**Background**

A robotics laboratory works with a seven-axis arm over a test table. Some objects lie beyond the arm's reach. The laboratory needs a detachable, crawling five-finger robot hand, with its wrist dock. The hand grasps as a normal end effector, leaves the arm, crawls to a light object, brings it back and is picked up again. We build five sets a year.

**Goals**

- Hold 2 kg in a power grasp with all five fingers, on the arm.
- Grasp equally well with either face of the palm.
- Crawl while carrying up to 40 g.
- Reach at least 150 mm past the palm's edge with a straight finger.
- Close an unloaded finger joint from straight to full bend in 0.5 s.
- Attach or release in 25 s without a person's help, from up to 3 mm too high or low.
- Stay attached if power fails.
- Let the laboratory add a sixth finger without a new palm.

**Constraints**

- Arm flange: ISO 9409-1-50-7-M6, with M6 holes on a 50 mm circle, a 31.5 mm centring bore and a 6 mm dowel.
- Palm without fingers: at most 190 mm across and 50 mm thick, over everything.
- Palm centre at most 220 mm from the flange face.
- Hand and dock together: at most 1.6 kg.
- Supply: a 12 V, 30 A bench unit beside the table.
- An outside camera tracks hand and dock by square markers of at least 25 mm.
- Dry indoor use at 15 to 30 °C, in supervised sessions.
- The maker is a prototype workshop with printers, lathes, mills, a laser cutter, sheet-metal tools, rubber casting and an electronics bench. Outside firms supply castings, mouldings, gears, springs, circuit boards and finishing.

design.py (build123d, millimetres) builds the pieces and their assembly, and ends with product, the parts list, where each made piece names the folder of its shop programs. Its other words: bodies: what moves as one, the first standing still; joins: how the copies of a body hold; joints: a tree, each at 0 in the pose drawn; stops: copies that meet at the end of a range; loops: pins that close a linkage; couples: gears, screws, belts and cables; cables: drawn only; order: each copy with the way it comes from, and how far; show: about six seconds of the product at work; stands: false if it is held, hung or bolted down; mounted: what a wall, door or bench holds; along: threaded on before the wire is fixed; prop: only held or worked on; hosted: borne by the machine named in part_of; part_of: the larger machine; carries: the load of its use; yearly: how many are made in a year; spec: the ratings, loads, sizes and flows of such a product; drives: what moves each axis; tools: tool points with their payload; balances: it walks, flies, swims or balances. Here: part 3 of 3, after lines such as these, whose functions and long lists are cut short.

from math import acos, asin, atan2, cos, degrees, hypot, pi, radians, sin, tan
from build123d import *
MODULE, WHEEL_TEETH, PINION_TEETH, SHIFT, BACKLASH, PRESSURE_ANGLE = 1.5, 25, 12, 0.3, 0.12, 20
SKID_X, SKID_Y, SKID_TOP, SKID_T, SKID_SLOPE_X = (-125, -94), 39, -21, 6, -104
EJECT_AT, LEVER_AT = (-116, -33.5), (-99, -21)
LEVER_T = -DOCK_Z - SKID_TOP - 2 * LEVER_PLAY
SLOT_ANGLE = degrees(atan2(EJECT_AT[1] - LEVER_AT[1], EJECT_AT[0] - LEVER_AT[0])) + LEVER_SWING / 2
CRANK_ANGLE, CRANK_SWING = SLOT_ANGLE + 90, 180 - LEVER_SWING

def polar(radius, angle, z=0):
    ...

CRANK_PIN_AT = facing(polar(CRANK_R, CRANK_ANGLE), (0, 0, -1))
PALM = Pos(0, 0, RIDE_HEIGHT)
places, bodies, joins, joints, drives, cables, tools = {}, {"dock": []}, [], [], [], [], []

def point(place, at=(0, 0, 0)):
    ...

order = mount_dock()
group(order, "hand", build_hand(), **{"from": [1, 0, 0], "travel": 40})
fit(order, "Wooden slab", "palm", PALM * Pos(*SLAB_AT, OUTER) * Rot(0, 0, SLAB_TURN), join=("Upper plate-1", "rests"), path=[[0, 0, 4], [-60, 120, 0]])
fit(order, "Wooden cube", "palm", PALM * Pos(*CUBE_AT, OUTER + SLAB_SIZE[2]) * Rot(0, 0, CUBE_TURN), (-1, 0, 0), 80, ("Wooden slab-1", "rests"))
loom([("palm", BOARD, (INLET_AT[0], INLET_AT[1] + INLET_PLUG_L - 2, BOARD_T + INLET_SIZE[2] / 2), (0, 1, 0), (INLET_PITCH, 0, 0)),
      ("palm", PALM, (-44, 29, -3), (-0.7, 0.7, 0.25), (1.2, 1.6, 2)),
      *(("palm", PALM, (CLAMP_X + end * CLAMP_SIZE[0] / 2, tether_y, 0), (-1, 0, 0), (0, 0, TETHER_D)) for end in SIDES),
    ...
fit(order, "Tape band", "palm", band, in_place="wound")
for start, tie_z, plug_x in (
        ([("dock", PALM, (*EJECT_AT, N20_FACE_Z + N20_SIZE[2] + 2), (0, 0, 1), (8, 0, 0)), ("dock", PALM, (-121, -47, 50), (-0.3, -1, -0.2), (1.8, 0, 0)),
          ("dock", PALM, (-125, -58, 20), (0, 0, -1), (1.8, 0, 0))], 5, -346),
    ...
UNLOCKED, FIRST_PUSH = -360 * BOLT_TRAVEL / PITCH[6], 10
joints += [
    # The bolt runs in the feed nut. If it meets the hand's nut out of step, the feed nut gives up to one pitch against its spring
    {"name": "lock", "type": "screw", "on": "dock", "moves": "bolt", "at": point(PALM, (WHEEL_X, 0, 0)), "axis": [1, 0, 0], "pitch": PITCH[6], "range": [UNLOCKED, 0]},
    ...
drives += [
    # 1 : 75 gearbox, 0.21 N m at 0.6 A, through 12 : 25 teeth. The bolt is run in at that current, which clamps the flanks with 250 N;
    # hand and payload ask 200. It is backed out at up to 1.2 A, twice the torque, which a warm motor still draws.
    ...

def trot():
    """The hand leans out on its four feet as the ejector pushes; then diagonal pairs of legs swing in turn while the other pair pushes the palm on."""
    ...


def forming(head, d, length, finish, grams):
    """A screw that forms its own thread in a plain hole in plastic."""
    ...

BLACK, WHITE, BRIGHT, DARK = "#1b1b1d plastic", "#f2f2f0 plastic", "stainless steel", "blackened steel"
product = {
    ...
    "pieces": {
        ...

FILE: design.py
        "Pivot screw": forming("socket cap", 3, 15, BRIGHT, 1),
        # Screws in metal threads have a nylon locking patch, since liquid lockers craze PETG.
        "Blanking screw": {"bought": "ISO4762 M3x14", "finish": BRIGHT},
        "Plate screw": {"bought": "ISO7380 M2.5x8", "finish": BRIGHT},
        "Board screw": {"bought": "ISO7045 M2.5x10", "finish": BRIGHT},
        "Magnet screw": {"bought": "ISO10642 M4x12", "finish": BRIGHT},
        "Eject motor screw": {"bought": "ISO7045 M1.6x4"},
        "Lock motor screw": {"bought": "ISO10642 M3x6"},
        "Set screw": {"bought": "ISO4026 M3x5"},
        "Crank screw": {"bought": "ISO4026 M3x4"},
        "Skid screw": {"bought": "ISO7380 M2.5x12", "finish": BRIGHT},
        "Tail screw": {"bought": "ISO4762 M3x12", "finish": BRIGHT},
        "Arm screw": {"bought": "ISO4762 M3x8", "finish": BRIGHT},
        "Ear screw": {"bought": "ISO4762 M5x14", "finish": BRIGHT},
        "Flange screw": {"bought": "ISO4762 M6x14", "finish": BRIGHT, "hosted": True},
        "Wooden slab": {"bought": "wooden toy block 60 x 30 x 15", "material": "beech", "finish": "#e3cf1f paint", "grams": 18, "prop": True},
        "Wooden cube": {"bought": "wooden toy block 30 x 30 x 30", "material": "beech", "finish": "#1f3590 paint", "grams": 18, "prop": True},
    },
    "bodies": bodies,
    "joins": joins,
    "joints": joints,
    "drives": drives,
    # The 2 kg power grasp, shared by five fingers. Wrapped round the load, 60 mm from the knuckle, a finger holds its share within the servo's
    # rating. At the tip of a straight finger the same share asks 0.62 N m, which is for seconds only; 0.16 kg may stay there for good.
    "tools": tools,
    "carries": [{"on": ["Upper plate-1"], "newtons": 20}],  # while it is docked; on its legs it carries the two blocks
    "loops": [{"between": ["lever", "crank"], "type": "slot", "at": point(PALM * Pos(*EJECT_AT, SKID_TOP + LEVER_T / 2) * CRANK_PIN_AT), "axis": [0, 0, 1], "along": list(polar(1, SLOT_ANGLE))}],
    "couples": [
        {"follows": "lock motor", "drive": "lock", "ratio": -WHEEL_TEETH / PINION_TEETH, "between": ["Pinion-1", "Lock wheel-1"]},
    ],
    "stops": [
        *({"joint": "eject", "at": end, "between": ["Crank pin-1", "Ejector lever-1"]} for end in (0, CRANK_SWING)),
        {"joint": "undock", "at": 0, "between": ["Receiver-1", "Dock block-1"]},
        {"joint": "lock", "at": 0, "between": ["Thrust washer-1", "Dock block-1"]},
        {"joint": "lock", "at": UNLOCKED, "between": ["Lock wheel-1", "Thrust washer-2"]},
    ],

    # Rails
    #   12 V, 15 A: 30 A bench supply, backed by a 5 Ah battery through a two-input diode module, with a latching stop button that cuts both and a 20 A fuse for the yellow tether (2 x 1.5 mm2). The tether ends in
    #     a keyed plug at the hub, with a 15 A blade fuse next; the surge diode behind it blows that fuse if the supply's end is ever reversed.
    #   12 V, 3 A a finger: one hub fuse and socket for each station. A servo would take 0.9 A at stall; each is limited to 0.8 A (0.92 N m)
    #     and to 50 C for the sake of the PLA, and the controller keeps a finger's four under 3 A together and all fingers under 15 A.
    #   3.3 V, 0.5 A: step-down module on the hub, for the radio controller and the bus driver.
    #   12 V, 2 A: two H-bridges with current sensing in the host arm's cabinet, behind the arm's stop circuit.
    # Loads
    #   Spread, knuckle, middle and end servo, each with its own driver and encoder: chained in that order from the finger's hub socket
    #   by black three-wire leads (ground, 12 V, data). They have no brakes; their bus watchdog stops them when commands cease, so the hub repeats its last grip when the radio falls silent.
    #   Lock motor (2 A at stall, limited to 1.2 A) and eject motor (0.75 A): one current-limited H-bridge, one pair of red leads and one plug each. The bolt's thread
    #   locks itself and the crank rests on its dead centre, so a stop leaves the hand bolted on.
    #   Locking: the controller counts the bolt's turns from the motor's back voltage. It slows the last one to 28 rpm. The current must reach 0.6 A between 8.5 and 9.5 turns and
    #   within 25 s; sooner is a crossed thread, and the bolt backs out and tries again. The ejector then proves the lock with 55 N: if it stalls at
    #   once the hand is held, and if it runs through the bolt has missed. The arm lifts only after both.
    "cables": cables,
    "order": order,
    "show": [
        {"move": {"lock": UNLOCKED}, "seconds": 1},
        *trot(),
        {"move": {"spread 3": 20, "knuckle 3": 70, "middle 3": 60, "end 3": 10}, "seconds": 1},
        {"move": {"knuckle 3": 115, "middle 3": 130, "end 3": 75}, "seconds": 0.7},
        {"move": {"spread 3": 0, "knuckle 3": 0, "middle 3": 0, "end 3": 0}, "seconds": 1},
    ],
    "spec": {"grams": 1500, "volts": 12, "mates": [["Flange adapter-1", "PCD 50"]],
             "loads": [{"joint": "lock", "newton_metres": 0.9}, {"joint": "eject", "newton_metres": 0.2}, {"joint": "knuckle 2", "newton_metres": 0.92}, {"joint": "spread 2", "newton_metres": 0.92}]},
}
